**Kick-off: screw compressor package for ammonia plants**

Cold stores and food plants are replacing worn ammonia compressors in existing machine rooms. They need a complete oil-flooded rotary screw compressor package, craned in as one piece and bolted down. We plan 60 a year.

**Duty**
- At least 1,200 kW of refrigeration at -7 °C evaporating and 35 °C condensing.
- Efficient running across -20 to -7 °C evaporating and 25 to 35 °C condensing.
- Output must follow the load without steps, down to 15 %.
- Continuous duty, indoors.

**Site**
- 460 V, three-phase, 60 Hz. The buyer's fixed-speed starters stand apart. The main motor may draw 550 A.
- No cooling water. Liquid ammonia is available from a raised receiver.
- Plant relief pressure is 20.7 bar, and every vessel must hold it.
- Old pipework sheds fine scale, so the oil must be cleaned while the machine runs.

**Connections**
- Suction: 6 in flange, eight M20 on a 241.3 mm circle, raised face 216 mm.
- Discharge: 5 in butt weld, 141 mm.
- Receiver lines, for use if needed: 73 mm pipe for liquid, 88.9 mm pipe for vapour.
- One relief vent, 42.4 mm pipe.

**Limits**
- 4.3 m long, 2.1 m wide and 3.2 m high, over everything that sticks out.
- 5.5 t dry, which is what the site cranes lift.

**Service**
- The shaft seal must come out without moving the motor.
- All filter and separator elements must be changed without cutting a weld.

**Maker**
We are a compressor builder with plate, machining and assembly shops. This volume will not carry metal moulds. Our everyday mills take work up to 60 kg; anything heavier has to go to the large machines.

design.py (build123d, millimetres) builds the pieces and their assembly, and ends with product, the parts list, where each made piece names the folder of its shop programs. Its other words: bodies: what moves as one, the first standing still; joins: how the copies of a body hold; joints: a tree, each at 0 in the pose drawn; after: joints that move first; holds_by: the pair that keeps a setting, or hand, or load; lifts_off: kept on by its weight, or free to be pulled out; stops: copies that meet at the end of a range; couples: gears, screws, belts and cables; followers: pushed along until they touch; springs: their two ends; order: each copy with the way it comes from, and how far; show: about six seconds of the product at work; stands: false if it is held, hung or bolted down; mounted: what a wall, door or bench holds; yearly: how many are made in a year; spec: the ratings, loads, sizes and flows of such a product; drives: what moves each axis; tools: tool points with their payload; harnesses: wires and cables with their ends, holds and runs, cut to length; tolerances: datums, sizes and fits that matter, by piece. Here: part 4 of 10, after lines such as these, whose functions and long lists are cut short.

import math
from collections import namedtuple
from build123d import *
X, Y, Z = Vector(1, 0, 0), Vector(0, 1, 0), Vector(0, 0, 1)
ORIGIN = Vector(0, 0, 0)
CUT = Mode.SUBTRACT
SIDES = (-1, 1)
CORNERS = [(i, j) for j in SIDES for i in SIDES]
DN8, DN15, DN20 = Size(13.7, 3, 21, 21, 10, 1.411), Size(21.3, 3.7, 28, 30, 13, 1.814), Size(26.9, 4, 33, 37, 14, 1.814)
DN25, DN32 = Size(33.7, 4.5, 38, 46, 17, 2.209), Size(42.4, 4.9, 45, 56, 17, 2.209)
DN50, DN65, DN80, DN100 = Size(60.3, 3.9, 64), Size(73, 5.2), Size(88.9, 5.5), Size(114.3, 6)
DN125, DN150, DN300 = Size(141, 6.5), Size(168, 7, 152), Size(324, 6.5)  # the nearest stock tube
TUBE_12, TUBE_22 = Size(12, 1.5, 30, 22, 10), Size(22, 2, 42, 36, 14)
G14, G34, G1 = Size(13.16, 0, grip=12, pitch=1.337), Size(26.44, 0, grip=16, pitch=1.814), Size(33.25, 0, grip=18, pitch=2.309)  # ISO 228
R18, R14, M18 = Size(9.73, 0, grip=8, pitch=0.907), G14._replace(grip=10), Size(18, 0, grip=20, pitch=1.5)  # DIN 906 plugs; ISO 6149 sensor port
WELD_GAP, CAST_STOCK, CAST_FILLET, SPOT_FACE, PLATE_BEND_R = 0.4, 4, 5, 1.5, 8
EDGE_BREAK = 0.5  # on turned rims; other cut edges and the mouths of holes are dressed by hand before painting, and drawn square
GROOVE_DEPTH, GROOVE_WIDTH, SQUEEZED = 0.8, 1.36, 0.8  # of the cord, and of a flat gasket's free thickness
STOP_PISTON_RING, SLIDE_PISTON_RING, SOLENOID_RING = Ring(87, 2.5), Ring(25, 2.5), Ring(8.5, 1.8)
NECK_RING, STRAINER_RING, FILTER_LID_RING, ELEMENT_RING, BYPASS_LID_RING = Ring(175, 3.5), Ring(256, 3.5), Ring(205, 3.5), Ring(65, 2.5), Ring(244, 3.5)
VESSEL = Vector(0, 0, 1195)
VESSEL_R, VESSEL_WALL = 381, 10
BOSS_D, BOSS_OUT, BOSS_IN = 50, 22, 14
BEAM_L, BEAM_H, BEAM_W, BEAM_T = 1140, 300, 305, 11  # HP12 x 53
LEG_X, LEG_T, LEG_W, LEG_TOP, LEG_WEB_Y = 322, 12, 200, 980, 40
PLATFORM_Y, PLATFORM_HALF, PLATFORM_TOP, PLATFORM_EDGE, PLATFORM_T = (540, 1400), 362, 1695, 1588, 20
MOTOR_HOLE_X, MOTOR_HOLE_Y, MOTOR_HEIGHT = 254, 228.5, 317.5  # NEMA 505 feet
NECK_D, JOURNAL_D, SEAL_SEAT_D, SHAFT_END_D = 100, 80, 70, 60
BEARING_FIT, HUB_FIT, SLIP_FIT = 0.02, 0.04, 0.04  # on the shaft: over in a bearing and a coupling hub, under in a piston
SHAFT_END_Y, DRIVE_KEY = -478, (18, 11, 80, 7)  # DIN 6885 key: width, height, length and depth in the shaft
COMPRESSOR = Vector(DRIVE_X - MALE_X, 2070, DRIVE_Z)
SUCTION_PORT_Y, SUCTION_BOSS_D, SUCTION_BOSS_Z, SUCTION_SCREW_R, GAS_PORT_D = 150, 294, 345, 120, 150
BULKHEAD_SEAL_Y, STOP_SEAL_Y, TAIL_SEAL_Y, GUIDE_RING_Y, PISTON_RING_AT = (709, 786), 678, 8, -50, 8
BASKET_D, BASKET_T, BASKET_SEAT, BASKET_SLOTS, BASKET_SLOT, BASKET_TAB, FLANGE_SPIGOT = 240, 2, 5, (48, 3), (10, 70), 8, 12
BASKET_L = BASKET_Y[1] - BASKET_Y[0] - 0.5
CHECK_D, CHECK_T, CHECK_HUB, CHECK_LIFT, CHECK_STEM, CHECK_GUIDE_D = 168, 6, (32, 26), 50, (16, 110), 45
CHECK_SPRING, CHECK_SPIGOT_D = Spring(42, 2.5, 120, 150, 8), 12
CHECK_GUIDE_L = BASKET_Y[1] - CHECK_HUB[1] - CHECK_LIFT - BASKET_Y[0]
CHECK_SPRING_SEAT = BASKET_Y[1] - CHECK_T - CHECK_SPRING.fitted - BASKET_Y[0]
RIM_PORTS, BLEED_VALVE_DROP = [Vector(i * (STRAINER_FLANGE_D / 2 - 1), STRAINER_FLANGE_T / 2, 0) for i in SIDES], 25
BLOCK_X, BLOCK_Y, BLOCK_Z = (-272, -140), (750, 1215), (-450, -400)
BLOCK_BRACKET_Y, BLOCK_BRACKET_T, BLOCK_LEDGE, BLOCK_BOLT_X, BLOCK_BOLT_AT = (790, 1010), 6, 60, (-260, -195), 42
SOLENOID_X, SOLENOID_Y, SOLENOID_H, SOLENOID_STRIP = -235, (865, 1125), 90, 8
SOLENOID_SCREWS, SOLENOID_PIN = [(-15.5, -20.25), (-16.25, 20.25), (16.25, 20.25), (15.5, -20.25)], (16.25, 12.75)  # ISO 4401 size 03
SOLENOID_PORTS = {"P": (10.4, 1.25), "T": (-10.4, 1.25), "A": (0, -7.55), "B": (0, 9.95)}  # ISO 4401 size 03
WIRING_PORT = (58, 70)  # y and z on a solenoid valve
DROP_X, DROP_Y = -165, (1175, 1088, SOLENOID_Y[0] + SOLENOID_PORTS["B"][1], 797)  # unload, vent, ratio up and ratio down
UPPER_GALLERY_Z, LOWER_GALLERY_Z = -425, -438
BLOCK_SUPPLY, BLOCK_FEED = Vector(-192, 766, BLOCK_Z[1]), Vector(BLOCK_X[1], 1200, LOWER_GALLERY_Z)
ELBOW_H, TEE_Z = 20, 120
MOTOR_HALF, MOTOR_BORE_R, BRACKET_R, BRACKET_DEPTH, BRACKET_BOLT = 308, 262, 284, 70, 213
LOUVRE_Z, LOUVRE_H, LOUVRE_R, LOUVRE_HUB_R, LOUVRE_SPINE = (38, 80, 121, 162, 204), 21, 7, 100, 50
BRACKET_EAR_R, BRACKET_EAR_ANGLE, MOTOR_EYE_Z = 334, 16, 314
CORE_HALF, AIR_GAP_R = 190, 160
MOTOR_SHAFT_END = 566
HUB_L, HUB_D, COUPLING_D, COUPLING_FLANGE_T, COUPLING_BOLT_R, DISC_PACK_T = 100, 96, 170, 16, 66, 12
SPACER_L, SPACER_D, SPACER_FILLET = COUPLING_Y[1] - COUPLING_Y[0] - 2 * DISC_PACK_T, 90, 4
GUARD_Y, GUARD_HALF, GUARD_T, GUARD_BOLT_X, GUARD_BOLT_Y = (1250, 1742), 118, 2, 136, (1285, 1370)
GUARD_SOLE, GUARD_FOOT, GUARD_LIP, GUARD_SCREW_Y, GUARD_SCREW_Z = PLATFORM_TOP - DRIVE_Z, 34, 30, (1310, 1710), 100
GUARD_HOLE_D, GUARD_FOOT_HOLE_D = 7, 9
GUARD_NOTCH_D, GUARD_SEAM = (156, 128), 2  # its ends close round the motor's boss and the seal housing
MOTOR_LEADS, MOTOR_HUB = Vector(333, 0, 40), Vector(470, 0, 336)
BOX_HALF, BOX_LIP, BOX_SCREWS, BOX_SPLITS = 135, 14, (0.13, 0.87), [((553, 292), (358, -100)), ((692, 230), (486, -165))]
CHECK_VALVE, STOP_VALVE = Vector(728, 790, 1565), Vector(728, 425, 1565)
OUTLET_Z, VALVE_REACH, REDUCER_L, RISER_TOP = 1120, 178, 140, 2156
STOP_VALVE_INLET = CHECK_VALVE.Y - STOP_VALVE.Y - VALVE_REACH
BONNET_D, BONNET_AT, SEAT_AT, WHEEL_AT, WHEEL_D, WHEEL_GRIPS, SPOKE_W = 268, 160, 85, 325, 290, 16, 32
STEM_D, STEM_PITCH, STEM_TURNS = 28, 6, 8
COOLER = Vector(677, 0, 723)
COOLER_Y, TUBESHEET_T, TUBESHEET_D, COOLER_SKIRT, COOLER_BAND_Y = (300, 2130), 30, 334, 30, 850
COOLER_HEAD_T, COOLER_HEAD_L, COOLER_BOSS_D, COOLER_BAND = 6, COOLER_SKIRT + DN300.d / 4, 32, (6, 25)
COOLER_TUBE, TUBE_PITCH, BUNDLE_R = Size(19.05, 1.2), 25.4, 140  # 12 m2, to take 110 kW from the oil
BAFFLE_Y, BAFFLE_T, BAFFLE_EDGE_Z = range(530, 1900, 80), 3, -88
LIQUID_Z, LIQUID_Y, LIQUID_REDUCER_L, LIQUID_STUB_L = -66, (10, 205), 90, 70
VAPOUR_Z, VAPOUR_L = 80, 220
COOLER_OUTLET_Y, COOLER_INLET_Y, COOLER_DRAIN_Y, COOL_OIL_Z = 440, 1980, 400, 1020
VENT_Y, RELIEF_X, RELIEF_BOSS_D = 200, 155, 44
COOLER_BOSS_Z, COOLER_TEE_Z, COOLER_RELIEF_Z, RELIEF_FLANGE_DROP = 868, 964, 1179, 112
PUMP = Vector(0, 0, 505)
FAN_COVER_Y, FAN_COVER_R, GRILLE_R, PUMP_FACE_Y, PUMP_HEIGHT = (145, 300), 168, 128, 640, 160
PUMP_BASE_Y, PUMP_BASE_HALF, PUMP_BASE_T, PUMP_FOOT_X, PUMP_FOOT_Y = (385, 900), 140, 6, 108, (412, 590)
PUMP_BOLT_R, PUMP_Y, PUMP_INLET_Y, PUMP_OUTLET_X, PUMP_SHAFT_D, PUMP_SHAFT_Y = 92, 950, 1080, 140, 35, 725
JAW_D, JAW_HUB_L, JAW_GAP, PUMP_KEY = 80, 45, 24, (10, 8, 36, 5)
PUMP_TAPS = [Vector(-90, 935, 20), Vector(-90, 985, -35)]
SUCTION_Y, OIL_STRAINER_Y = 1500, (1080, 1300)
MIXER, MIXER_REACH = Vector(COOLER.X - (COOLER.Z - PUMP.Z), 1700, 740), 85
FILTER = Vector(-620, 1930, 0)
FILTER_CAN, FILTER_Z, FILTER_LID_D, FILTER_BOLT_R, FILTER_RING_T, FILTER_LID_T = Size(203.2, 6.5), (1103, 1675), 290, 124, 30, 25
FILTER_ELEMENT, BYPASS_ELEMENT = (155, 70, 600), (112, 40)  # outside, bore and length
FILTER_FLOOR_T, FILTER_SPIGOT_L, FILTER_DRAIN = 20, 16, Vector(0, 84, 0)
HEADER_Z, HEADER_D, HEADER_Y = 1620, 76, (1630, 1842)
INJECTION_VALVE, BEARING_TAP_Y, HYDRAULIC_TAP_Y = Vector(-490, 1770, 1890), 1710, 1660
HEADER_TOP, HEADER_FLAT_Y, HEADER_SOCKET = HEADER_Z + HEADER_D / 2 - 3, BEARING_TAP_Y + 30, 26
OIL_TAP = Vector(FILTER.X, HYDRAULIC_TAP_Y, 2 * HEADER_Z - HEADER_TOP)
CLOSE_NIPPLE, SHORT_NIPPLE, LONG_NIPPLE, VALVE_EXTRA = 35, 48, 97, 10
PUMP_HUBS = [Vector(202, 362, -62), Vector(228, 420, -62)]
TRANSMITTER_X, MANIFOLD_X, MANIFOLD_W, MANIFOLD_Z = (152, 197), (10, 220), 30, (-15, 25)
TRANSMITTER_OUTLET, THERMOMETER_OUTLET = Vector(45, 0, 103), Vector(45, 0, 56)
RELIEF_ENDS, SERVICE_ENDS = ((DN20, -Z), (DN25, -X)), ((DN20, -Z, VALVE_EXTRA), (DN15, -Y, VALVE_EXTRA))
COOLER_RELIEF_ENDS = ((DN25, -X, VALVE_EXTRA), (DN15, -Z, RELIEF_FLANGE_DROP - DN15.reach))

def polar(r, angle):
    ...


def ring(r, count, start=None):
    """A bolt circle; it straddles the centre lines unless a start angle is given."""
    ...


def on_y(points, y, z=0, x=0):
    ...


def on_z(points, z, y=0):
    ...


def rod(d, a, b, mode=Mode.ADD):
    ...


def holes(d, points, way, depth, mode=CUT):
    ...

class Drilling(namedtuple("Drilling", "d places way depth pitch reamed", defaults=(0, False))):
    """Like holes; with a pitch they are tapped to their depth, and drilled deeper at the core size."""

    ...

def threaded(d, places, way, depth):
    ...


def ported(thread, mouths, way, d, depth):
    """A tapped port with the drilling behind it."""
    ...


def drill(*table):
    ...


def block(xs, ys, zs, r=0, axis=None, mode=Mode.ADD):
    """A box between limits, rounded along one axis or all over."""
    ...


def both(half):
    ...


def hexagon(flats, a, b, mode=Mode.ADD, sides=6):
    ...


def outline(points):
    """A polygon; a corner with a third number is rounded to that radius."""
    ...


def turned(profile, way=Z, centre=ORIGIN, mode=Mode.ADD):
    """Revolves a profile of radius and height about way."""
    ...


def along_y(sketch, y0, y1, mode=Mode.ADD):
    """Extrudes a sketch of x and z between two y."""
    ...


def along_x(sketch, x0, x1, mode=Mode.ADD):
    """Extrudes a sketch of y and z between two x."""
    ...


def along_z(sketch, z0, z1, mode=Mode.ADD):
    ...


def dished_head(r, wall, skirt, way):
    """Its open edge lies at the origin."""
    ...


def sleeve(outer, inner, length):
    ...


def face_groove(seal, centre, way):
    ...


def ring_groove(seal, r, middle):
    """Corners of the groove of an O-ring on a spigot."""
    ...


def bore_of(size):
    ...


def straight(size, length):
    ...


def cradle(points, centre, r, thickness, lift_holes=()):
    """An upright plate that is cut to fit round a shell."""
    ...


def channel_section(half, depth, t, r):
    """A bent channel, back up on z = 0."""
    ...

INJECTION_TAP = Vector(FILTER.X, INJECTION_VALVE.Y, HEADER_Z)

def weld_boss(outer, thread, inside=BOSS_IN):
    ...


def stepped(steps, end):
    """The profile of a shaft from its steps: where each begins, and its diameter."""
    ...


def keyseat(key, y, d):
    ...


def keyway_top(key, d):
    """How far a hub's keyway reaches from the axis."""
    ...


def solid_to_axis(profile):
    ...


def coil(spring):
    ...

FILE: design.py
def make_gauze():
    return sleeve(BASKET_D - 2 * BASKET_T, BASKET_D - 2 * BASKET_T - 1, BASKET_L)


def make_check_plate():
    return sleeve(CHECK_D, CHECK_SPIGOT_D + 0.2, CHECK_T)


def make_check_stem():
    with BuildPart() as stem:
        r, hub, shoulder, end = CHECK_STEM[0] / 2 - 0.05, CHECK_HUB[0] / 2, CHECK_HUB[1], CHECK_HUB[1] + CHECK_STEM[1]
        turned([(0, 0), (CHECK_SPIGOT_D / 2, 0), (CHECK_SPIGOT_D / 2, CHECK_T), (hub, CHECK_T), (hub, shoulder - 2), (hub - 2, shoulder), (r, shoulder, 0.8), (r, end - 1), (r - 1, end), (0, end)])
    return stem.part


def check_guide_holes():
    """The stem's bore, and the vent that damps it."""
    depth = CHECK_STEM[1] + 8
    return [Drilling(CHECK_STEM[0], [Z * CHECK_GUIDE_L], -Z, depth, reamed=True), Drilling(3, [Vector(CHECK_GUIDE_D / 2, 0, CHECK_GUIDE_L - depth + 4)], -X, CHECK_GUIDE_D / 2)]


def make_check_guide():
    with BuildPart() as guide:
        r, nose, end, seat = CHECK_GUIDE_D / 2, CHECK_HUB[0] / 2, CHECK_GUIDE_L, CHECK_SPRING_SEAT
        turned([(0, 0), (r, 0), (r, seat), (nose, seat, 0.8), (nose, end - 2), (nose - 2, end), (0, end)])
        drill(*check_guide_holes())
        chamfer(guide.faces().sort_by(Axis.Z)[-1].inner_wires()[0].edges(), 1)
    return guide.part


def make_check_spring():
    return coil(CHECK_SPRING)


def make_bleed_valve():  # it stands open in service: the cylinder's spent oil goes through it to suction
    with BuildPart() as valve:
        outlet = Vector(BLEED_VALVE_DROP, 0, ELBOW_H)
        turned([(0, -G14.grip), (G14.d / 2, -G14.grip), (G14.d / 2, 0), (11, 0), (11, 48), (9, 50), (9, 70, 2), (3, 70), (3, 84), (0, 84)])
        block(both(13), both(13), (6, 36), 3)
        rod(20, Z * ELBOW_H, outlet + X * 8)
        tube_end(TUBE_12, outlet, X)
        tube_socket(TUBE_12, outlet, X)
        rod(7, Z * -G14.grip, Z * (ELBOW_H + 4), CUT)
        rod(6, Z * ELBOW_H, outlet, CUT)
    return valve.part


def make_suction_thermometer():
    with BuildPart() as sensor:
        turned([(0, -78), (3, -78), (3, -G14.grip), (G14.d / 2, -G14.grip), (G14.d / 2, 0), (8, 0), (8, 40), (12, 42), (12, 70, 2), (0, 70)])
        hexagon(22, ORIGIN, Z * 10)
        rod(16, Z * THERMOMETER_OUTLET.Z, THERMOMETER_OUTLET)
    return sensor.part


# Main motor and coupling

def motor_feet(z):
    return [Vector(i * MOTOR_HOLE_X, j * MOTOR_HOLE_Y, z) for i, j in CORNERS]


def make_motor_frame():
    sole = -MOTOR_HEIGHT
    with BuildPart() as frame:
        with BuildSketch() as section:
            with BuildLine():
                ThreePointArc((-271, 268), (0, 316), (271, 268))
                for i in SIDES:
                    ThreePointArc((i * 271, 268), (i * 311, 20), (i * 297, -175))
                    Polyline((i * 297, -175), (i * 297, sole), (i * 173, sole), (i * 173, -245))
                ThreePointArc((-173, -245), (0, -300), (173, -245))
            make_face()
            fillet(section.vertices().group_by(Axis.Y)[-1], 14)
        along_y(section.sketch, *both(MOTOR_HALF))
        holes(2 * MOTOR_BORE_R - 12, [Y * -MOTOR_HALF], Y, 2 * MOTOR_HALF)
        holes(2 * MOTOR_BORE_R, [Y * -CORE_HALF], Y, 2 * CORE_HALF)  # the stator's seat
        for i, j in CORNERS:
            block((i * 222, i * 330), (j * 180, j * 330), (sole + 40, -170), 12, Axis.Z, CUT)
            block((i * 130, i * 330), (j * 20, j * 230), (170, 240), 14, Axis.X, CUT)
            block((i * 190, i * 330), (j * 10, j * 160), (-265, -140), 14, Axis.X, CUT)
        block((295, MOTOR_LEADS.X), both(75), (-55, 135), 15, Axis.X)
        holes(24, motor_feet(sole), Z, 40)
        holes(50, [Z * MOTOR_EYE_Z], Z, 5)
        holes(20, [Z * MOTOR_EYE_Z], -Z, 36)
    return frame.part


def make_motor_bracket():
    r, deep = BRACKET_R, BRACKET_DEPTH
    with BuildPart() as bracket:
        turned([(MOTOR_BORE_R, 0), (r, 0), (r, 22), (r - 9, 26), (r - 12, deep - 14, 8), (96, deep), (92, deep + 12, 4), (74, deep + 12), (70, deep + 28, 10), (35.1, deep + 28),
                (35.1, 10), (80, 10), (84, deep - 22), (MOTOR_BORE_R - 4, deep - 36)], -Y)
        block(both(r), (-deep, -22), (-r, -236), mode=CUT)
        block(both(125), (22 - deep, -20), (-236, -224))
        with BuildSketch() as louvres:
            for z in LOUVRE_Z:
                inner = math.sqrt(max(LOUVRE_HUB_R**2 - (z - LOUVRE_H / 2) ** 2, LOUVRE_SPINE**2))
                outer = math.sqrt((MOTOR_BORE_R - 6) ** 2 - (z + LOUVRE_H / 2) ** 2)
                with GridLocations(inner + outer, 2 * z, 2, 2):
                    RectangleRounded(outer - inner, LOUVRE_H, LOUVRE_R)
        along_y(louvres.sketch, -deep - 5, 0, CUT)
        for angle in range(45, 360, 90):
            along_y(outline([polar(r - 8, angle), polar(r - 2, angle - BRACKET_EAR_ANGLE), (*polar(BRACKET_EAR_R, angle), 40), polar(r - 2, angle + BRACKET_EAR_ANGLE)]), -20, 0)
        for p in on_y([(i * BRACKET_BOLT, j * BRACKET_BOLT) for i, j in CORNERS], 0):
            hexagon(24, p - Y * 20, p - Y * 31)
    return bracket.part


def make_motor_end_cap():
    with BuildPart() as cap:
        turned([(0, 0), (58, 0), (52, 5), (0, 8)], -Y)
    return cap.part


def make_motor_stator():
    with BuildPart() as stator:
        r, h = AIR_GAP_R + 1, CORE_HALF
        turned([(r, -h), (r + 8, -h), (r + 12, -h - 100, 18), (r + 70, -h - 100, 18), (r + 55, -h), (MOTOR_BORE_R, -h),
                (MOTOR_BORE_R, h), (r + 55, h), (r + 70, h + 100, 18), (r + 12, h + 100, 18), (r + 8, h), (r, h)], Y)
    return stator.part


def make_motor_rotor():
    with BuildPart() as rotor:
        d, h = 2 * AIR_GAP_R - 2, CORE_HALF
        turned(stepped([(-MOTOR_HALF - 80, 70), (-MOTOR_HALF - 9.5, 100), (-h - 35, d - 20), (-h, d), (h, d - 20), (h + 35, 100), (MOTOR_HALF + 9.5, 70), (MOTOR_SHAFT_END - HUB_L, SHAFT_END_D + HUB_FIT)], MOTOR_SHAFT_END), Y)
        keyseat(DRIVE_KEY, MOTOR_SHAFT_END - HUB_L / 2, SHAFT_END_D)
    return rotor.part


def box_lip(split, lip, screws=False):
    """A flange beside a split of the terminal box."""
    top, foot = (Vector(p) for p in split)
    across = (top - foot).normalized().rotate(Axis.Z, 90) * lip
    along_y(outline([tuple(p)[:2] for p in (top, foot, foot + across, top + across)]), *both(BOX_HALF + BOX_LIP))
    for share in BOX_SCREWS if screws else ():
        seat, head = (top + (foot - top) * share + across * k for k in (1, 2))
        for y in both(BOX_HALF + BOX_LIP / 2):
            hexagon(10, (seat.X, y, seat.Y), (head.X, y, head.Y))


def box_pressing(corners, split, lip):
    """One half of the slantwise split terminal box, with its lip."""
    top, foot = (Vector(p) for p in split)
    across = (top - foot).normalized().rotate(Axis.Z, 90) * lip
    along_y(outline([split[0], *corners, split[1]]), *both(BOX_HALF))
    mouth = Plane((top.X, 0, top.Y), z_dir=(across.X, 0, across.Y))
    fillet([e for e in edges() if abs(e.center().Y) > BOX_HALF - 1 and mouth.to_local_coords(e.center()).Z > 1], 24)
    box_lip(split, lip, screws=True)
    middle = (top + foot) / 2
    along_y(outline([tuple(middle + (Vector(p[:2]) - middle) * 0.86)[:2] for p in (split[0], *corners, split[1])]), *both(BOX_HALF - 10), CUT)


def make_terminal_box():
    with BuildPart() as box:
        box_pressing([(368, 286, 40), (MOTOR_LEADS.X, 180, 40), (MOTOR_LEADS.X, -84, 26)], BOX_SPLITS[0], 5)
        turned([(0, 280), (40, 280), (40, 322), (46, 322), (46, MOTOR_HUB.Z), (0, MOTOR_HUB.Z)], centre=X * MOTOR_HUB.X)
        holes(70, [MOTOR_HUB], -Z, 110)
        holes(100, [MOTOR_LEADS], X, 30)
    return box.part


def make_motor_box_extension():
    with BuildPart() as collar:
        corners = [*BOX_SPLITS[0], *BOX_SPLITS[1][::-1]]
        along_y(outline(corners), *both(BOX_HALF + 2))
        for split, lip in zip(BOX_SPLITS, both(3)):
            box_lip(split, lip)
        along_y(outline([tuple(Vector(p) + (Vector(q) - Vector(p)) * 0.07)[:2] for p, q in zip(corners, [corners[k] for k in (1, 0, 3, 2)])]), *both(BOX_HALF - 10), CUT)
    return collar.part


def make_motor_box_cover():
    with BuildPart() as cover:
        box_pressing([(732, 208, 30), (712, -156, 45)], BOX_SPLITS[1], -5)
    return cover.part


def coupling_bolts(y, start):
    return on_y(ring(COUPLING_BOLT_R, 3, start), y)


def coupling_flange_holes(y, way, start):
    """Three bolts hold the disc pack; the other three bolts' nuts pass through, with room for a socket."""
    return [Drilling(12.1, coupling_bolts(y, start), way, COUPLING_FLANGE_T, reamed=True), Drilling(28, coupling_bolts(y, start + 60), way, COUPLING_FLANGE_T)]


def hub_set_screw():
    return threaded(8, [Vector(0, HUB_L / 2, HUB_D / 2)], -Z, (HUB_D - SHAFT_END_D) / 2)


def make_coupling_hub():
    with BuildPart() as hub:
        r, rim, t = SHAFT_END_D / 2, COUPLING_D / 2, COUPLING_FLANGE_T
        turned([(r, 0), (rim - 1, 0), (rim, 1), (rim, t - 1), (rim - 1, t), (HUB_D / 2, t, 3), (HUB_D / 2, HUB_L - 1), (HUB_D / 2 - 1, HUB_L), (r + 1, HUB_L), (r, HUB_L - 2)], Y)
        block(both(DRIVE_KEY[0] / 2), (0, HUB_L), (0, keyway_top(DRIVE_KEY, SHAFT_END_D)), mode=CUT)
        drill(*coupling_flange_holes(0, Y, 90), hub_set_screw())
    return hub.part


def coupling_spacer_holes():
    return coupling_flange_holes(0, Y, 30) + coupling_flange_holes(SPACER_L, -Y, 30)

def make_coupling_spacer():
    with BuildPart() as spacer:
        t, r = COUPLING_FLANGE_T, COUPLING_D / 2
        half = [(37, 0), (r - 1, 0), (r, 1), (r, t), (SPACER_D / 2, t, SPACER_FILLET)]
        turned([*half, *((u, SPACER_L - y, *radius) for u, y, *radius in half[::-1])], Y)
        drill(*coupling_spacer_holes())
    return spacer.part


def make_disc_pack():
    with BuildPart() as pack:
        turned([(48, 3), (COUPLING_D / 2 - 2, 3), (COUPLING_D / 2 - 2, DISC_PACK_T - 3), (48, DISC_PACK_T - 3)], Y)
        bushes = coupling_bolts(0, 30) + coupling_bolts(0, 90)
        holes(24, bushes, Y, DISC_PACK_T, Mode.ADD)
        holes(12.1, bushes, Y, DISC_PACK_T)
    return pack.part


def guard_screws(x, heights=both(GUARD_SCREW_Z)):
    return [Vector(x, y, z) for z in heights for y in GUARD_SCREW_Y]


def make_coupling_guard():  # the roof and the floor between the sides
    with BuildPart() as guard:
        along_y(Pos(0, GUARD_HALF) * channel_section(GUARD_HALF - GUARD_T, GUARD_LIP, GUARD_T, GUARD_T), *GUARD_Y)
        holes(GUARD_HOLE_D, guard_screws(-GUARD_HALF, [GUARD_SCREW_Z]), X, 2 * GUARD_HALF)
    return guard.part


def guard_side_outline(foot):
    """In y and z, from a height at its foot."""
    (start, end), toe = GUARD_Y, PLATFORM_Y[1] - 5
    return [(start, foot), (toe, foot), (toe, GUARD_SOLE + 20, 6), (1560, -200, 6), (end, -200, 6), (end, GUARD_HALF), (start, GUARD_HALF)]


def guard_side(i):
    with BuildPart() as side:
        w, t, sole = GUARD_HALF, GUARD_T, GUARD_SOLE
        along_y(outline([(i * x, *rest) for x, *rest in [(w, w), (w, sole + t, t), (w + GUARD_FOOT, sole + t), (w + GUARD_FOOT, sole), (w - t, sole, 2 * t), (w - t, w)]]), *GUARD_Y)
        along_x(outline(guard_side_outline(sole)), *both(w + GUARD_FOOT), Mode.INTERSECT)
        for y, j, notch in zip(GUARD_Y, SIDES, GUARD_NOTCH_D):
            end = [(w, -t), (w, 2 * t, 2 * t), (GUARD_SEAM / 2, 2 * t), (GUARD_SEAM / 2, t), (w - t, t, t), (w - t, -t)]
            along_z(outline([(i * x, y + j * out, *radius) for x, out, *radius in end]), *both(w))
            holes(notch, [Y * y], Y * j, 2 * t)
        holes(GUARD_FOOT_HOLE_D, [(i * GUARD_BOLT_X, y, sole) for y in GUARD_BOLT_Y], Z, t)
        holes(GUARD_HOLE_D, guard_screws(-w), X, 2 * w)
    return side.part


def make_guard_left_side():
    return guard_side(-1)


def make_guard_right_side():
    return guard_side(1)


# Discharge line

def bonnet_bolts(z):
    return on_z(ring(BONNET_D / 2 - 22, 8, 0), z)


def make_check_valve():
    with BuildPart() as valve:
        r = DN150.d / 2
        turned([(0, -VALVE_REACH), (r, -VALVE_REACH), (r + 6, 12 - VALVE_REACH), (r + 6, -100), (r + 14, -85), (r + 14, 92), (BONNET_D / 2, 92), (BONNET_D / 2, 114), (BONNET_D / 2 - 4, 115),
                (BONNET_D / 2, 116), (BONNET_D / 2, 138), (46, 138), (46, 205, 5), (0, 205)])
        rod(DN150.d, ORIGIN, Y * -VALVE_REACH)
        for p in bonnet_bolts(138):
            hexagon(24, p, p + Z * 11)
        rod(bore_of(DN150), Z * -VALVE_REACH, Z * 90, CUT)
        rod(GAS_PORT_D, ORIGIN, Y * -VALVE_REACH, CUT)
    return valve.part


def make_stop_valve_body():
    with BuildPart() as body:  # z runs along the stem, and the outlet faces +y
        r = DN150.d / 2
        turned([(0, -STOP_VALVE_INLET), (r, -STOP_VALVE_INLET), (r + 6, 12 - STOP_VALVE_INLET), (r + 6, -120), (r + 22, -95, 30), (r + 22, BONNET_AT - 24, 8),
                (BONNET_D / 2, BONNET_AT - 24), (BONNET_D / 2, BONNET_AT), (0, BONNET_AT)])
        turned([(0, 0), (r + 4, 0), (r + 4, VALVE_REACH - 8), (r, VALVE_REACH), (0, VALVE_REACH)], Y)
        rod(GAS_PORT_D, Z * -STOP_VALVE_INLET, ORIGIN, CUT)
        rod(186, Z * -SEAT_AT, Z * BONNET_AT, CUT)
        holes(16, bonnet_bolts(BONNET_AT), -Z, 21)
        rod(bore_of(DN150), ORIGIN, Y * VALVE_REACH, CUT)
    return body.part


def make_stop_valve_bonnet():
    with BuildPart() as bonnet:
        z, back_seat = BONNET_AT, 20 - SEAT_AT + STEM_PITCH * STEM_TURNS
        turned([(STEM_D / 2, back_seat), (24, back_seat), (30, z), (BONNET_D / 2, z), (BONNET_D / 2, z + 22, 4), (62, z + 22), (56, z + 40, 8), (36, z + 46), (32, z + 100), (STEM_D / 2, z + 100)])
        holes(17.5, bonnet_bolts(z), Z, 22)
    return bonnet.part


def make_stop_valve_stem():
    with BuildPart() as stem:
        turned([(0, -SEAT_AT), (82, -SEAT_AT), (82, 14 - SEAT_AT), (30, 20 - SEAT_AT), (STEM_D / 2, 20 - SEAT_AT), (STEM_D / 2, WHEEL_AT - 30), (0, WHEEL_AT - 30)])
        hexagon(19, Z * (WHEEL_AT - 30), Z * (WHEEL_AT + 11), sides=4)
        rod(16, Z * WHEEL_AT, Z * (WHEEL_AT + 33))
    return stem.part


def make_handwheel():
    r = WHEEL_D / 2 - 17
    with BuildSketch() as web:
        Circle(r)
        with BuildSketch(mode=Mode.PRIVATE) as windows:
            Circle(r - 18)
            Circle(55, mode=CUT)
            with PolarLocations(0, 2, 0, 180):
                Rectangle(WHEEL_D, SPOKE_W, mode=CUT)
            fillet(windows.vertices(), 14)
        add(windows.sketch, mode=CUT)
    with BuildPart() as wheel:
        along_z(web.sketch, -9, 7)
        fillet([e for e in wheel.edges().filter_by(Plane.XY) if math.hypot(*tuple(e @ 0)[:2]) < r - 1], 6)
        turned([(r - 15, -12, 11), (r + 13, -12, 11), (r + 13, 12, 11), (r - 15, 12, 11)])
        turned([(0, -30), (30, -30), (52, -12), (52, 9, 5), (42, 10), (40, 13), (0, 13)])
        grip = Plane.XZ * outline([(r, -10), (r + 17, -10, 9), (r + 17, 10, 9), (r, 10)])
        with PolarLocations(0, WHEEL_GRIPS, 90 / WHEEL_GRIPS):
            add(Solid.revolve(grip.face(), 180 / WHEEL_GRIPS, Axis.Z))
        hexagon(19, Z * -30, Z * 13, CUT, 4)
    return wheel.part


def reducer(large, small, length):
    with BuildPart() as cone:  # ASME B16.9 concentric
        a, b, ai, bi = large.d / 2, small.d / 2, bore_of(large) / 2, bore_of(small) / 2
        low, high = 0.25 * length, 0.8 * length
        turned([(ai, 0), (a, 0), (a, low, 50), (b, high, 50), (b, length), (bi, length), (bi, high), (ai, low)])
    return cone.part


def make_gas_outlet_nozzle():
    return straight(DN150, CHECK_VALVE.X - DN150.reach - 325)


def make_discharge_spool():
    return straight(DN150, CHECK_VALVE.Z - VALVE_REACH - OUTLET_Z - DN150.reach)


def make_discharge_riser():
    return straight(DN125, RISER_TOP - STOP_VALVE.Z - VALVE_REACH - REDUCER_L)


# Threaded fittings, tube fittings and small valves

def arm(size, way, extra=0):
    """A banded, tapped end of a fitting; a longer one is a hexagon."""
    end = size.reach + extra
    rod(size.band - 5, ORIGIN, way * end)
    hexagon(size.band, way * (end - 11), way * end) if extra else rod(size.band, way * (end - 0.6 * size.grip), way * end)


def tap(size, way, extra=0):
    holes(size.d, [way * (size.reach + extra)], -way, size.grip + 3)
    rod(bore_of(size) - 2 * abs(way.Z), way * -2, way * (size.reach + extra), CUT)


def make_fitting(*ends):
    with BuildPart() as fitting:
        Sphere(ends[0][0].band / 2 - 1.5, rotation=(30, 20, 0))
        for end in ends:
            arm(*end)
        for end in ends:
            tap(*end)
    return fitting.part


def make_elbow(size):
    knee = size.band / 2 - 2
    with BuildPart() as elbow:
        with BuildSketch(Plane.YZ.offset(knee)):
            Circle((size.band - 5) / 2)
            Circle(bore_of(size) / 2, mode=CUT)
        revolve(axis=Axis((knee, 0, knee), Y), revolution_arc=90)
        for way in (X, Z):
            rod(size.band - 5, way * knee, way * size.reach)
            rod(size.band, way * (size.reach - 0.6 * size.grip), way * size.reach)
            holes(size.d, [way * size.reach], -way, size.grip + 3)
    return elbow.part


def make_bushed_fitting(*ends):
    """A 1 1/4 in fitting whose smaller end is a hexagon bush."""
    with BuildPart() as fitting:
        rod(DN32.band - 4, Z * -30, Z * 30)
        for size, way, *extra in ends:
            arm(DN32, way)
            if extra:
                arm(size, way, *extra)
        for end in ends:
            tap(*end)
    return fitting.part


def make_union(size):
    with BuildPart() as union:
        hexagon(size.band - 2, X * -size.reach, X * size.reach, sides=8)
        hexagon(size.band + 10, X * -12, X * 12, sides=8)
        for way in (X, -X):
            tap(size, way)
    return union.part


def make_line_valve(size, lever=False):
    """A stop valve with a seal cap, or a ball valve with its lever."""
    with BuildPart() as valve:
        r = size.band / 2
        turned([(0, -r - 2), (r + 3, -r - 2, 8), (r + 3, r + 6), (r - 2, r + 8), (0, r + 8)])
        for way in (X, -X):
            arm(size, way, VALVE_EXTRA)
        if lever:
            rod(10, ORIGIN, Z * (r + 20))
            block((-10, 85), both(9), (r + 15, r + 18), 4, Axis.Z)
        else:
            hexagon(1.7 * r, Z * (r + 8), Z * (r + 20))
            turned([(0, r + 20), (0.75 * r, r + 20), (0.6 * r, r + 52, 4), (0, r + 52)])
        for way in (X, -X):
            tap(size, way, VALVE_EXTRA)
    return valve.part


def make_plug(thread, flats):
    with BuildPart() as plug:
        rod(thread.d, ORIGIN, Z * -thread.grip)
        hexagon(flats, ORIGIN, Z * 8)
    return plug.part


def relief_disc():  # it lies shut on the inlet's seat up to the set pressure
    turned([(0, -15), (12, -15), (12, -9), (3, -7), (3, 16), (0, 16)])


def make_relief_valve():
    with BuildPart() as valve:
        turned([(0, -24), (26, -24, 6), (26, 30), (22, 34), (22, 80), (19, 82), (21, 84), (21, 95, 3), (0, 95)])
        for end in RELIEF_ENDS:
            arm(*end)
        for end in RELIEF_ENDS:
            tap(*end)
        relief_disc()
    return valve.part


def make_cooler_relief_valve():
    with BuildPart() as valve:  # with its oval companion flange
        turned([(0, -RELIEF_FLANGE_DROP), (26, -RELIEF_FLANGE_DROP), (26, -58), (41, -56), (41, -32, 6), (34, -26), (34, 24, 8), (27, 34), (25, 92), (29, 92), (29, 102), (0, 102)])
        with BuildSketch() as flange:
            Ellipse(54, 38)
        along_z(flange.sketch, -78, -57)
        along_z(flange.sketch, 4 - RELIEF_FLANGE_DROP, -86)
        for i in SIDES:
            rod(12, (i * 38, 0, -90), (i * 38, 0, -70))
            hexagon(18, (i * 38, 0, 4 - RELIEF_FLANGE_DROP), (i * 38, 0, -4 - RELIEF_FLANGE_DROP))
        arm(*COOLER_RELIEF_ENDS[0])
        for end in COOLER_RELIEF_ENDS:
            tap(*end)
        relief_disc()
    return valve.part


def make_service_valve():
    with BuildPart() as valve:
        turned([(0, -26), (24, -26, 12), (24, 22, 10), (16, 30), (16, 42), (13, 42), (13, 60), (4, 62), (4, 80), (0, 80)])
        for end in SERVICE_ENDS:
            arm(*end)
        for end in SERVICE_ENDS:
            tap(*end)
    return valve.part


def make_purge_valve():
    with BuildPart() as valve:
        turned([(0, -DN8.reach), (13, -DN8.reach), (19, -8), (19, 14), (10, 20), (10, 30), (14, 32), (14, 44), (4, 46), (4, 66), (42, 66, 4), (42, 77, 4), (0, 77)])
        tap(DN8, -Z)
    return valve.part


def tube_end(size, centre, way):
    rod(size.d + 4, centre, centre + way * (size.reach - 2))
    hexagon(size.band, centre + way * (size.reach - size.grip - 4), centre + way * size.reach)


def tube_socket(size, centre, way):
    holes(size.d, [centre + way * size.reach], -way, size.grip)
    rod(bore_of(size) - 2 * abs(way.Z), centre - way * 2, centre + way * size.reach, CUT)


def make_tube_connector(size, thread):
    with BuildPart() as fitting:  # ISO 8434-1
        rod(thread.d, ORIGIN, Z * -thread.grip)
        hexagon(max(size.band, thread.d + 3), ORIGIN, Z * 10)
        tube_end(size, ORIGIN, Z)
        tube_socket(size, ORIGIN, Z)
        Hole(bore_of(size) / 2 - 0.5)
    return fitting.part


def make_tube_elbow():
    with BuildPart() as fitting:
        rod(G14.d, ORIGIN, Z * -G14.grip)
        hexagon(19, ORIGIN, Z * 8)
        block(both(9), both(9), (8, ELBOW_H + 10), 2)
        tube_end(TUBE_12, Z * ELBOW_H, X)
        tube_socket(TUBE_12, Z * ELBOW_H, X)
        rod(7, Z * -G14.grip, Z * ELBOW_H, CUT)
    return fitting.part


def make_tube_junction(*ways):
    with BuildPart() as fitting:
        block(both(10.5), both(10.5), both(10.5))
        for way in ways:
            tube_end(TUBE_12, ORIGIN, way)
        for way in ways:
            tube_socket(TUBE_12, ORIGIN, way)
    return fitting.part


def make_tube_adapter():
    with BuildPart() as fitting:
        hexagon(DN15.band, Z * -DN15.reach, Z * 8)
        tube_end(TUBE_12, ORIGIN, Z)
        tube_socket(TUBE_12, ORIGIN, Z)
        tap(DN15, -Z)
    return fitting.part


def make_gauge(facing):
    """A 63 mm gauge on a stem along z."""
    centre = Z * 70 if facing.Z else Z * 76 - facing * 15
    with BuildPart() as gauge:
        rod(DN15.d, ORIGIN, Z * -DN15.grip)
        hexagon(24, ORIGIN, Z * 12)
        rod(DN8.d, ORIGIN, Z * 72)
        turned([(0, 0), (32, 0, 3), (32, 23), (35, 23), (35, 32, 2), (29, 32), (29, 29), (0, 29)], facing, centre)
        dial = Plane(centre + facing * 29, z_dir=facing)
        with BuildSketch(dial) as marks:
            with PolarLocations(24, 11, -45, 297):
                Rectangle(6, 1)
            Rectangle(36, 2, rotation=45)
            Circle(3)
        extrude(marks.sketch, 0.6)
    return gauge.part


def make_transmitter():
    with BuildPart() as sensor:
        turned([(0, -G14.grip), (G14.d / 2, -G14.grip), (G14.d / 2, 0), (8, 0), (8, 30), (12, 30), (12, 115, 2), (0, 115)])
        hexagon(22, ORIGIN, Z * 12)
        rod(14, Z * TRANSMITTER_OUTLET.Z, TRANSMITTER_OUTLET)
    return sensor.part


def manifold_stub():
    r = DN15.d / 2
    return [(r - 1.5, -DN15.grip), (r, 1.5 - DN15.grip), (r, MANIFOLD_X[0])]


def gauge_manifold_holes():
    return [Drilling(8, [X * -DN15.grip], X, TRANSMITTER_X[1] + 8 + DN15.grip), *ported(G14, [Vector(x, 0, MANIFOLD_Z[1]) for x in TRANSMITTER_X], -Z, 6, MANIFOLD_Z[1])]


def make_gauge_manifold():
    with BuildPart() as bar:
        turned(solid_to_axis(manifold_stub()), X)
        block(MANIFOLD_X, both(MANIFOLD_W / 2), MANIFOLD_Z)
        drill(*gauge_manifold_holes())
    return bar.part


# Oil cooler

def tube_pattern():
    n, (shift, rise) = math.ceil(2 * BUNDLE_R / TUBE_PITCH), polar(TUBE_PITCH, 60)
    lattice = [(TUBE_PITCH * i + shift * j, rise * j) for j in range(-n, n + 1) for i in range(-n, n + 1)]
    return [p for p in lattice if math.hypot(*p) <= BUNDLE_R]


def cooler_shell_holes():
    return [Drilling(d + WELD_GAP, [Y * y + out * DN300.d / 2], -out, 20)
            for d, y, out in ((DN80.d, COOLER_OUTLET_Y, Z), (DN50.d, COOLER_INLET_Y, (-X - Z).normalized()), (BOSS_D, COOLER_DRAIN_Y, -Z))]


def make_cooler_shell():
    with BuildPart() as shell:
        rod(DN300.d, Y * COOLER_Y[0], Y * COOLER_Y[1])
        rod(bore_of(DN300), Y * COOLER_Y[0], Y * COOLER_Y[1], CUT)
        drill(*cooler_shell_holes())
    return shell.part


def tubesheet_holes():
    return [Drilling(COOLER_TUBE.d + 0.2, on_y(tube_pattern(), 0), Y, TUBESHEET_T)]


def tubesheet_profile():
    r, t = TUBESHEET_D / 2, TUBESHEET_T
    return solid_to_axis([(r - EDGE_BREAK, 0), (r, EDGE_BREAK), (r, t - EDGE_BREAK), (r - EDGE_BREAK, t)])


def make_tubesheet():
    with BuildPart() as sheet:
        turned(tubesheet_profile(), Y)
        drill(*tubesheet_holes())
    return sheet.part


def make_cooler_baffle():
    with BuildPart() as baffle:
        rod(bore_of(DN300) - 1, ORIGIN, Y * BAFFLE_T)
        block(both(DN300.d), (0, BAFFLE_T), (-DN300.d, BAFFLE_EDGE_Z), mode=CUT)
        holes(COOLER_TUBE.d + 0.4, on_y(tube_pattern(), 0), Y, BAFFLE_T)
    return baffle.part


def make_cooler_tube():
    return straight(COOLER_TUBE, COOLER_Y[1] - COOLER_Y[0] + 2 * TUBESHEET_T)


def cooler_front_holes():
    return [Drilling(DN100.d + WELD_GAP, [(0, -COOLER_HEAD_L, LIQUID_Z)], Y, 60), Drilling(COOLER_BOSS_D + WELD_GAP, [(0, VENT_Y - COOLER_Y[0] + TUBESHEET_T, DN300.d / 2)], -Z, 70)]


def make_cooler_front_head():
    with BuildPart() as head:
        dished_head(DN300.d / 2, COOLER_HEAD_T, COOLER_SKIRT, -Y)
        drill(*cooler_front_holes())
    return head.part


def cooler_rear_holes():
    return [Drilling(DN80.d + WELD_GAP, [(0, COOLER_HEAD_L, VAPOUR_Z)], -Y, 60)]


def make_cooler_rear_head():
    with BuildPart() as head:
        dished_head(DN300.d / 2, COOLER_HEAD_T, COOLER_SKIRT, Y)
        drill(*cooler_rear_holes())
    return head.part


def make_cooler_relief_boss():
    return weld_boss(COOLER_BOSS_D, DN15, 40)


def make_cooler_band():
    t, width = COOLER_BAND
    return sleeve(DN300.d + WELD_GAP + 2 * t, DN300.d + WELD_GAP, width)


def make_liquid_nozzle():
    return straight(DN100, LIQUID_Y[1] - LIQUID_Y[0])


def make_liquid_stub():
    return straight(DN65, LIQUID_STUB_L)


def make_vapour_nozzle():
    return straight(DN80, VAPOUR_L)


def make_cooler_oil_nozzle():
    return straight(DN80, COOL_OIL_Z - 80 - COOLER.Z - 145)


def make_reducing_elbow():
    with BuildPart() as elbow:
        turned([(0, -80), (53, -80), (53, -35), (50, -32), (50, 0), (0, 0)])
        Sphere(54, rotation=(30, 20, 0))
        turned([(0, 0), (49, 0), (49, 70), (DN50.d / 2, 120), (DN50.d / 2, 130), (0, 130)], Y)
        rod(bore_of(DN80), Z * -80, Z * 28, CUT)
        rod(bore_of(DN50), ORIGIN, Y * 130, CUT)
    return elbow.part


# Oil pump and lines

def pump_feet(z):
    return [Vector(i * PUMP_FOOT_X, y, z) for y in PUMP_FOOT_Y for i in SIDES]


def pump_bolts(y):
    return on_y(ring(PUMP_BOLT_R, 4), y)


def make_pump_base():
    with BuildPart() as base:
        along_y(channel_section(PUMP_BASE_HALF, PUMP.Z - PUMP_HEIGHT - BEAM_H, PUMP_BASE_T, PLATE_BEND_R), *PUMP_BASE_Y)
        holes(13.5, pump_feet(0), -Z, PUMP_BASE_T)
    return base.part


def make_pump_motor():
    with BuildPart() as case:
        start = FAN_COVER_Y[1] - 30
        turned([(0, start - 40), (110, start - 40), (136, start - 10), (136, PUMP_FACE_Y - 25), (114, PUMP_FACE_Y - 15), (114, PUMP_FACE_Y), (0, PUMP_FACE_Y)], Y)
        with BuildSketch() as fins:
            with PolarLocations(147, 37, -45, 277.5):
                Rectangle(30, 5)
        along_y(fins.sketch, start, PUMP_FACE_Y - 35)
        for i in SIDES:
            block((i * 70, i * 132), (PUMP_FOOT_Y[0] - 22, PUMP_FOOT_Y[1] + 22), (-PUMP_HEIGHT, 20 - PUMP_HEIGHT))
            block((i * 70, i * 86), (PUMP_FOOT_Y[0] - 22, PUMP_FOOT_Y[1] + 22), (-PUMP_HEIGHT, -100))
        rod(2 * FAN_COVER_R - 6, Y * start, Y * (start + 12))
        block((130, 180), (360, 420), both(35))
        block((172, 262), (330, 450), (-62, 52), 10)
        along_y(outline([(186, 56), (194, 58), (262, -64), (254, -67)]), 326, 454)
        rod(16, (80, 325, 100), (100, 325, 146))
        add(Solid.make_torus(16, 5, Plane((104, 325, 160), z_dir=Y)))
        conduit_hubs(PUMP_HUBS)
        holes(PUMP_SHAFT_D + 0.2, [Y * PUMP_FACE_Y], -Y, 360)
        holes(12, pump_feet(-PUMP_HEIGHT), Z, 20)
        holes(12, pump_bolts(PUMP_FACE_Y), -Y, 24)
    return case.part


def make_fan_cover():
    (face, end), r = FAN_COVER_Y, FAN_COVER_R
    with BuildPart() as cover:
        turned([(0, face - 4), (37, face - 4), (39, face), (GRILLE_R + 4, face), (GRILLE_R + 7, face - 4), (r - 18, face - 4, 5), (r, face + 42, 30), (r, end),
                (r - 3, end), (r - 3, face + 43, 27), (r - 21, face + 3), (0, face + 3)], Y)
        with BuildSketch() as quarter:
            with Locations(Rot(0, 0, 45)), GridLocations(0, 14.5, 1, 11):
                Rectangle(2 * r, 9)
            with Locations((3, 3)):
                Rectangle(r, r, align=Align.MIN, mode=Mode.INTERSECT)
            Circle(GRILLE_R, mode=Mode.INTERSECT)
            Circle(42, mode=CUT)
        for angle in range(0, 360, 90):
            along_y(quarter.sketch.rotate(Axis.Z, angle), face - 1, face + 4, CUT)
        holes(10, on_y(ring(GRILLE_R + 14, 3, 90), face - 4), -Y, 3, Mode.ADD)
    return cover.part


def pump_shaft(length):
    with BuildPart() as shaft:
        turned(stepped([(0, PUMP_SHAFT_D)], length), Y)
        keyseat(PUMP_KEY, JAW_HUB_L / 2, PUMP_SHAFT_D)
    return shaft.part


def make_pump_motor_shaft():
    return pump_shaft(PUMP_SHAFT_Y - JAW_GAP / 2 - (PUMP_FACE_Y - 359.5))


def make_oil_pump():  # with its bell housing and weld flanges
    with BuildPart() as pump:
        y = PUMP_FACE_Y
        turned([(62, y), (114, y), (114, y + 16), (74, y + 16), (74, 800), (55, 830), (55, 880), (85, 890), (85, 1020, 12), (DN50.d / 2, 1020), (DN50.d / 2, PUMP_INLET_Y), (0, PUMP_INLET_Y), (0, 790), (62, 790)], Y)
        block(both(52), (1025, 1065), both(52), 14, Axis.Y)
        rod(DN50.d, Y * PUMP_Y, (PUMP_OUTLET_X, PUMP_Y, 0))
        block((86, 126), (PUMP_Y - 52, PUMP_Y + 52), both(52), 14, Axis.X)
        block((PUMP_TAPS[0].X, -55), (912, 1005), (-55, 42), 10, Axis.X)
        holes(13.5, pump_bolts(y), Y, 16)
        holes(PUMP_SHAFT_D + 0.2, [Y * 790], Y, 120)
        rod(bore_of(DN50), Y * (PUMP_Y - 30), Y * PUMP_INLET_Y, CUT)
        rod(50, Y * PUMP_Y, (PUMP_OUTLET_X, PUMP_Y, 0), CUT)
        for mouth in PUMP_TAPS:
            drill(*ported(G14, [mouth], X, 8, 24))
            rod(6, mouth + X * 20, Y * mouth.Y, CUT)
    return pump.part


def make_oil_pump_shaft():
    return pump_shaft(909.5 - PUMP_SHAFT_Y - JAW_GAP / 2)


def jaw_sectors(count, start, inner):
    with BuildSketch() as sectors:
        with PolarLocations(0, count, start):
            Polygon((0, 0), *(polar(JAW_D, angle) for angle in both(11.25)), align=None)
        Circle(JAW_D / 2, mode=Mode.INTERSECT)
        Circle(inner, mode=CUT)
    return sectors.sketch


def make_jaw_hub():
    with BuildPart() as hub:
        rod(JAW_D, ORIGIN, Y * JAW_HUB_L)
        along_y(jaw_sectors(4, 22.5, 27), 3 - JAW_GAP, 0)
        holes(PUMP_SHAFT_D - 0.02, [ORIGIN], Y, JAW_HUB_L)
        block(both(PUMP_KEY[0] / 2), (0, JAW_HUB_L), (0, PUMP_SHAFT_D / 2 + 3.3), mode=CUT)
    return hub.part


def make_jaw_spider():
    with BuildPart() as spider:
        half = JAW_GAP / 2 - 3
        along_y(jaw_sectors(8, 0, 22), -half, half)
        turned([(19, -half), (26.7, -half), (26.7, half), (19, half)], Y)
    return spider.part


def weld_ends(ways, reach):
    for way in ways:
        rod(DN50.d, way * 20, way * reach)
    for k, way in enumerate(ways):
        rod(bore_of(DN50) - k // 2, ORIGIN, way * reach, CUT)


def make_oil_strainer():
    with BuildPart() as strainer:
        turned([(0, -130), (62, -130), (62, -108), (50, -108), (50, 52, 20), (0, 52)])
        weld_ends((Y, -Y), (OIL_STRAINER_Y[1] - OIL_STRAINER_Y[0]) / 2)
    return strainer.part


def make_weld_tee():
    with BuildPart() as tee:
        block(both(32), both(34), (-32, 34), 12)
        weld_ends((Y, -Y, Z), DN50.reach)
    return tee.part


def make_mixing_valve():
    with BuildPart() as valve:
        turned([(0, -62), (48, -62, 14), (48, 62, 14), (0, 62)])
        rod(70, ORIGIN, Y * 80)
        weld_ends((Z, -Z, -X), MIXER_REACH)
    return valve.part


def filter_shell_holes():
    return [Drilling(HEADER_D + WELD_GAP, [Vector(0, -FILTER_CAN.d / 2, HEADER_Z - FILTER_Z[0])], Y, 16)]


def make_filter_shell():
    with BuildPart() as shell:
        add(straight(FILTER_CAN, FILTER_Z[1] - FILTER_Z[0]))
        drill(*filter_shell_holes())
    return shell.part


def element_spigot():
    """It centres and seals an end of the element."""
    r = FILTER_ELEMENT[1] / 2 - 0.1
    return [(r, 0), *ring_groove(ELEMENT_RING, r, PISTON_RING_AT), (r, FILTER_SPIGOT_L - 3), (r - 1.5, FILTER_SPIGOT_L)]


def filter_floor_holes():
    return [Drilling(G14.d, [FILTER_DRAIN - Z * FILTER_FLOOR_T], Z, FILTER_FLOOR_T, G14.pitch)]


def make_filter_floor():
    with BuildPart() as floor:
        r = bore_of(DN50) / 2
        turned([(r, -FILTER_FLOOR_T), (FILTER_CAN.d / 2 - 1, -FILTER_FLOOR_T), (FILTER_CAN.d / 2, 1 - FILTER_FLOOR_T), (FILTER_CAN.d / 2, 0), *element_spigot(), (r, FILTER_SPIGOT_L)])
        drill(*filter_floor_holes())
    return floor.part


def filter_ring_holes():
    return [threaded(16, on_z(ring(FILTER_BOLT_R, 8), FILTER_RING_T), -Z, FILTER_RING_T)]


def make_filter_ring():
    with BuildPart() as flange:
        r, bore, t = FILTER_LID_D / 2, bore_of(FILTER_CAN) / 2, FILTER_RING_T
        turned([(bore, 0), (r - 1.5, 0), (r, 1.5), (r, t - 1.5), (r - 1.5, t), (bore, t)])
        face_groove(FILTER_LID_RING, Z * t, -Z)
        drill(*filter_ring_holes())
    return flange.part


def filter_lid_holes():
    return [Drilling(17.5, on_z(ring(FILTER_BOLT_R, 8), FILTER_LID_T), -Z, FILTER_LID_T), *ported(G14, [Z * FILTER_LID_T], -Z, 6, FILTER_LID_T + FILTER_SPIGOT_L)]


def make_filter_lid():
    with BuildPart() as lid:
        r, t = FILTER_LID_D / 2, FILTER_LID_T
        turned([(0, -FILTER_SPIGOT_L), *((u, -z) for u, z in element_spigot()[::-1]), (r - 1.5, 0), (r, 1.5), (r, t - 1.5), (r - 1.5, t), (0, t)])
        drill(*filter_lid_holes())
    return lid.part


def make_vent_cock():
    with BuildPart() as cock:
        turned([(0, -G14.grip), (G14.d / 2, -G14.grip), (G14.d / 2, 0), (13, 0), (13, 42), (10, 44), (10, 70, 3), (0, 70)])
        hexagon(19, Z * 22, (0, 45, 22))
    return cock.part


def make_filter_bracket():
    x = FILTER.X + FILTER_CAN.d / 2
    return cradle([(x, 1300), (-330, 1300), (-240, 1480), (x, 1480)], (0, VESSEL.Z), VESSEL_R, LEG_T)


def oil_header_holes():
    top, side = HEADER_TOP - HEADER_Z, [Vector(HEADER_D / 2, INJECTION_TAP.Y, 0)]
    return [Drilling(36, [Y * HEADER_Y[1]], -Y, HEADER_Y[1] - HEADER_Y[0] - 15), Drilling(19, side, -X, HEADER_D / 2 - 12), Drilling(DN20.d + 0.3, side, -X, HEADER_D / 2 - HEADER_SOCKET),
            *ported(G14, [Vector(0, y, top) for y in (BEARING_TAP_Y, HYDRAULIC_TAP_Y)], -Z, 8, top - 12), *ported(G14, [Vector(0, OIL_TAP.Y, -top)], Z, 8, top - 12)]


def make_oil_header():
    with BuildPart() as header:
        r, (start, end) = HEADER_D / 2, HEADER_Y
        turned([(0, start), (r - 2, start), (r, start + 2), (r, end), (0, end)], Y)
        for i in SIDES:
            block(both(r), (start, HEADER_FLAT_Y), (i * (HEADER_TOP - HEADER_Z), i * r), mode=CUT)
        drill(*oil_header_holes())
    return header.part


def make_injection_valve():
    with BuildPart() as valve:
        turned([(0, -45), (DN20.d / 2, -45), (20, -30), (36, -12, 12), (38, 30, 25), (22, 72), (22, 80), (15, 82), (13, 120), (9, 122), (9, 143), (0, 143)])
        tube_end(TUBE_22, Y * 20, Y)
        tube_socket(TUBE_22, Y * 20, Y)
        rod(16, ORIGIN, Y * 20, CUT)
        rod(19, Z * -45, Z * 10, CUT)
    return valve.part


# Hydraulic valves

def solenoid_holes(z, pattern=SOLENOID_SCREWS):
    return [Vector(SOLENOID_X + u, y + v, z) for y in SOLENOID_Y for u, v in pattern]


def block_ports():
    return [Vector(DROP_X, y, BLOCK_Z[1]) for y in DROP_Y] + [BLOCK_SUPPLY]


def block_galleries():
    """Each is drilled from a face and plugged there: mouth, way, diameter and depth."""
    (left, right), (front, back), upper, lower = BLOCK_X, BLOCK_Y, UPPER_GALLERY_Z, LOWER_GALLERY_Z
    (_, supply), (_, tank), (down, _), (up, unload) = (solenoid_holes(0, [SOLENOID_PORTS[port]]) for port in "PTAB")
    runs = [((supply.X, front, lower), Y, 8, BLOCK_FEED.Y + 4 - front), ((right, BLOCK_SUPPLY.Y, lower), -X, 6, right - supply.X),
            ((tank.X, front, upper), Y, 8, tank.Y + 4 - front), ((left, DROP_Y[1], upper), X, 6, DROP_X + 4 - left),
            *(((right, port.Y, upper), -X, 5, right - port.X) for port in (down, up, unload)),
            ((DROP_X, front, upper), Y, 6, down.Y - front), ((DROP_X, back, upper), -Y, 6, back - unload.Y)]
    return [(Vector(mouth), way, d, depth + 2) for mouth, way, d, depth in runs]


def block_bolts(z, ys=BLOCK_BRACKET_Y):
    return [Vector(x, y + BLOCK_BOLT_AT, z) for y in ys for x in BLOCK_BOLT_X]


def valve_block_holes():
    """The capacity valve works one way, against gas and spring; its port A is blind."""
    top, ports = BLOCK_Z[1], SOLENOID_PORTS
    return [*(row for mouth, way, d, depth in block_galleries() for row in ported(R18, [mouth], way, d, depth)),
            *ported(G14, block_ports()[:4], -Z, 7, top - UPPER_GALLERY_Z + 4), *ported(G14, [BLOCK_SUPPLY], -Z, 7, top - LOWER_GALLERY_Z + 4), *ported(G14, [BLOCK_FEED], -X, 7, BLOCK_X[1] - SOLENOID_X - ports["P"][0]),
            *(Drilling(7, solenoid_holes(top, [ports[port] for port in names]), -Z, top - z) for names, z in (("P", LOWER_GALLERY_Z), ("T", UPPER_GALLERY_Z), ("AB", UPPER_GALLERY_Z - 3.5))),
            threaded(5, solenoid_holes(top), -Z, 12), Drilling(4, solenoid_holes(top, [SOLENOID_PIN]), -Z, 5), threaded(8, block_bolts(BLOCK_Z[0]), Z, 17)]


def make_valve_block():
    with BuildPart() as manifold:
        block(BLOCK_X, BLOCK_Y, BLOCK_Z)
        drill(*valve_block_holes())
    return manifold.part


def make_block_bracket():
    with BuildPart() as bracket:
        t, top, shell = BLOCK_BRACKET_T, BLOCK_Z[0], VESSEL - COMPRESSOR
        along_x(outline([(0, shell.Z), (0, top, PLATE_BEND_R + t), (BLOCK_LEDGE, top), (BLOCK_LEDGE, top - t), (t, top - t, PLATE_BEND_R), (t, shell.Z)]), *BLOCK_X)
        holes(2 * VESSEL_R, [(shell.X, 0, shell.Z)], Y, t)
        holes(9, block_bolts(top, [0]), -Z, t)
    return bracket.part


def make_solenoid_valve():
    with BuildPart() as valve:
        block(both(24), both(36), (0, 48), 2, Axis.Z)
        block(both(22), both(92), (3, 45), 6, Axis.Y)
        rod(30, (0, -104, 24), (0, 104, 24))
        block(both(23), both(52), (48, SOLENOID_H), 4)
        rod(30, *((0, y, WIRING_PORT[1]) for y in both(WIRING_PORT[0])))
        for i in SIDES:
            holes(DN15.d, [(0, i * WIRING_PORT[0], WIRING_PORT[1])], Y * -i, 16)
        holes(7, on_z(SOLENOID_PORTS.values(), 0), Z, 12)
        holes(sum(SOLENOID_RING) + SOLENOID_RING.cord, on_z(SOLENOID_PORTS.values(), 0), Z, GROOVE_DEPTH * SOLENOID_RING.cord)
        holes(3, on_z([SOLENOID_PIN], 0), -Z, 3, Mode.ADD)
        holes(5.5, on_z(SOLENOID_SCREWS, 0), Z, 40)
        holes(9.5, on_z(SOLENOID_SCREWS, 40), Z, 55)
        block(both(9.5), both(46), (58, SOLENOID_H), mode=CUT)  # the wiring box and its terminals
        block(both(9.5), both(SOLENOID_STRIP), (58, 76))
    return valve.part
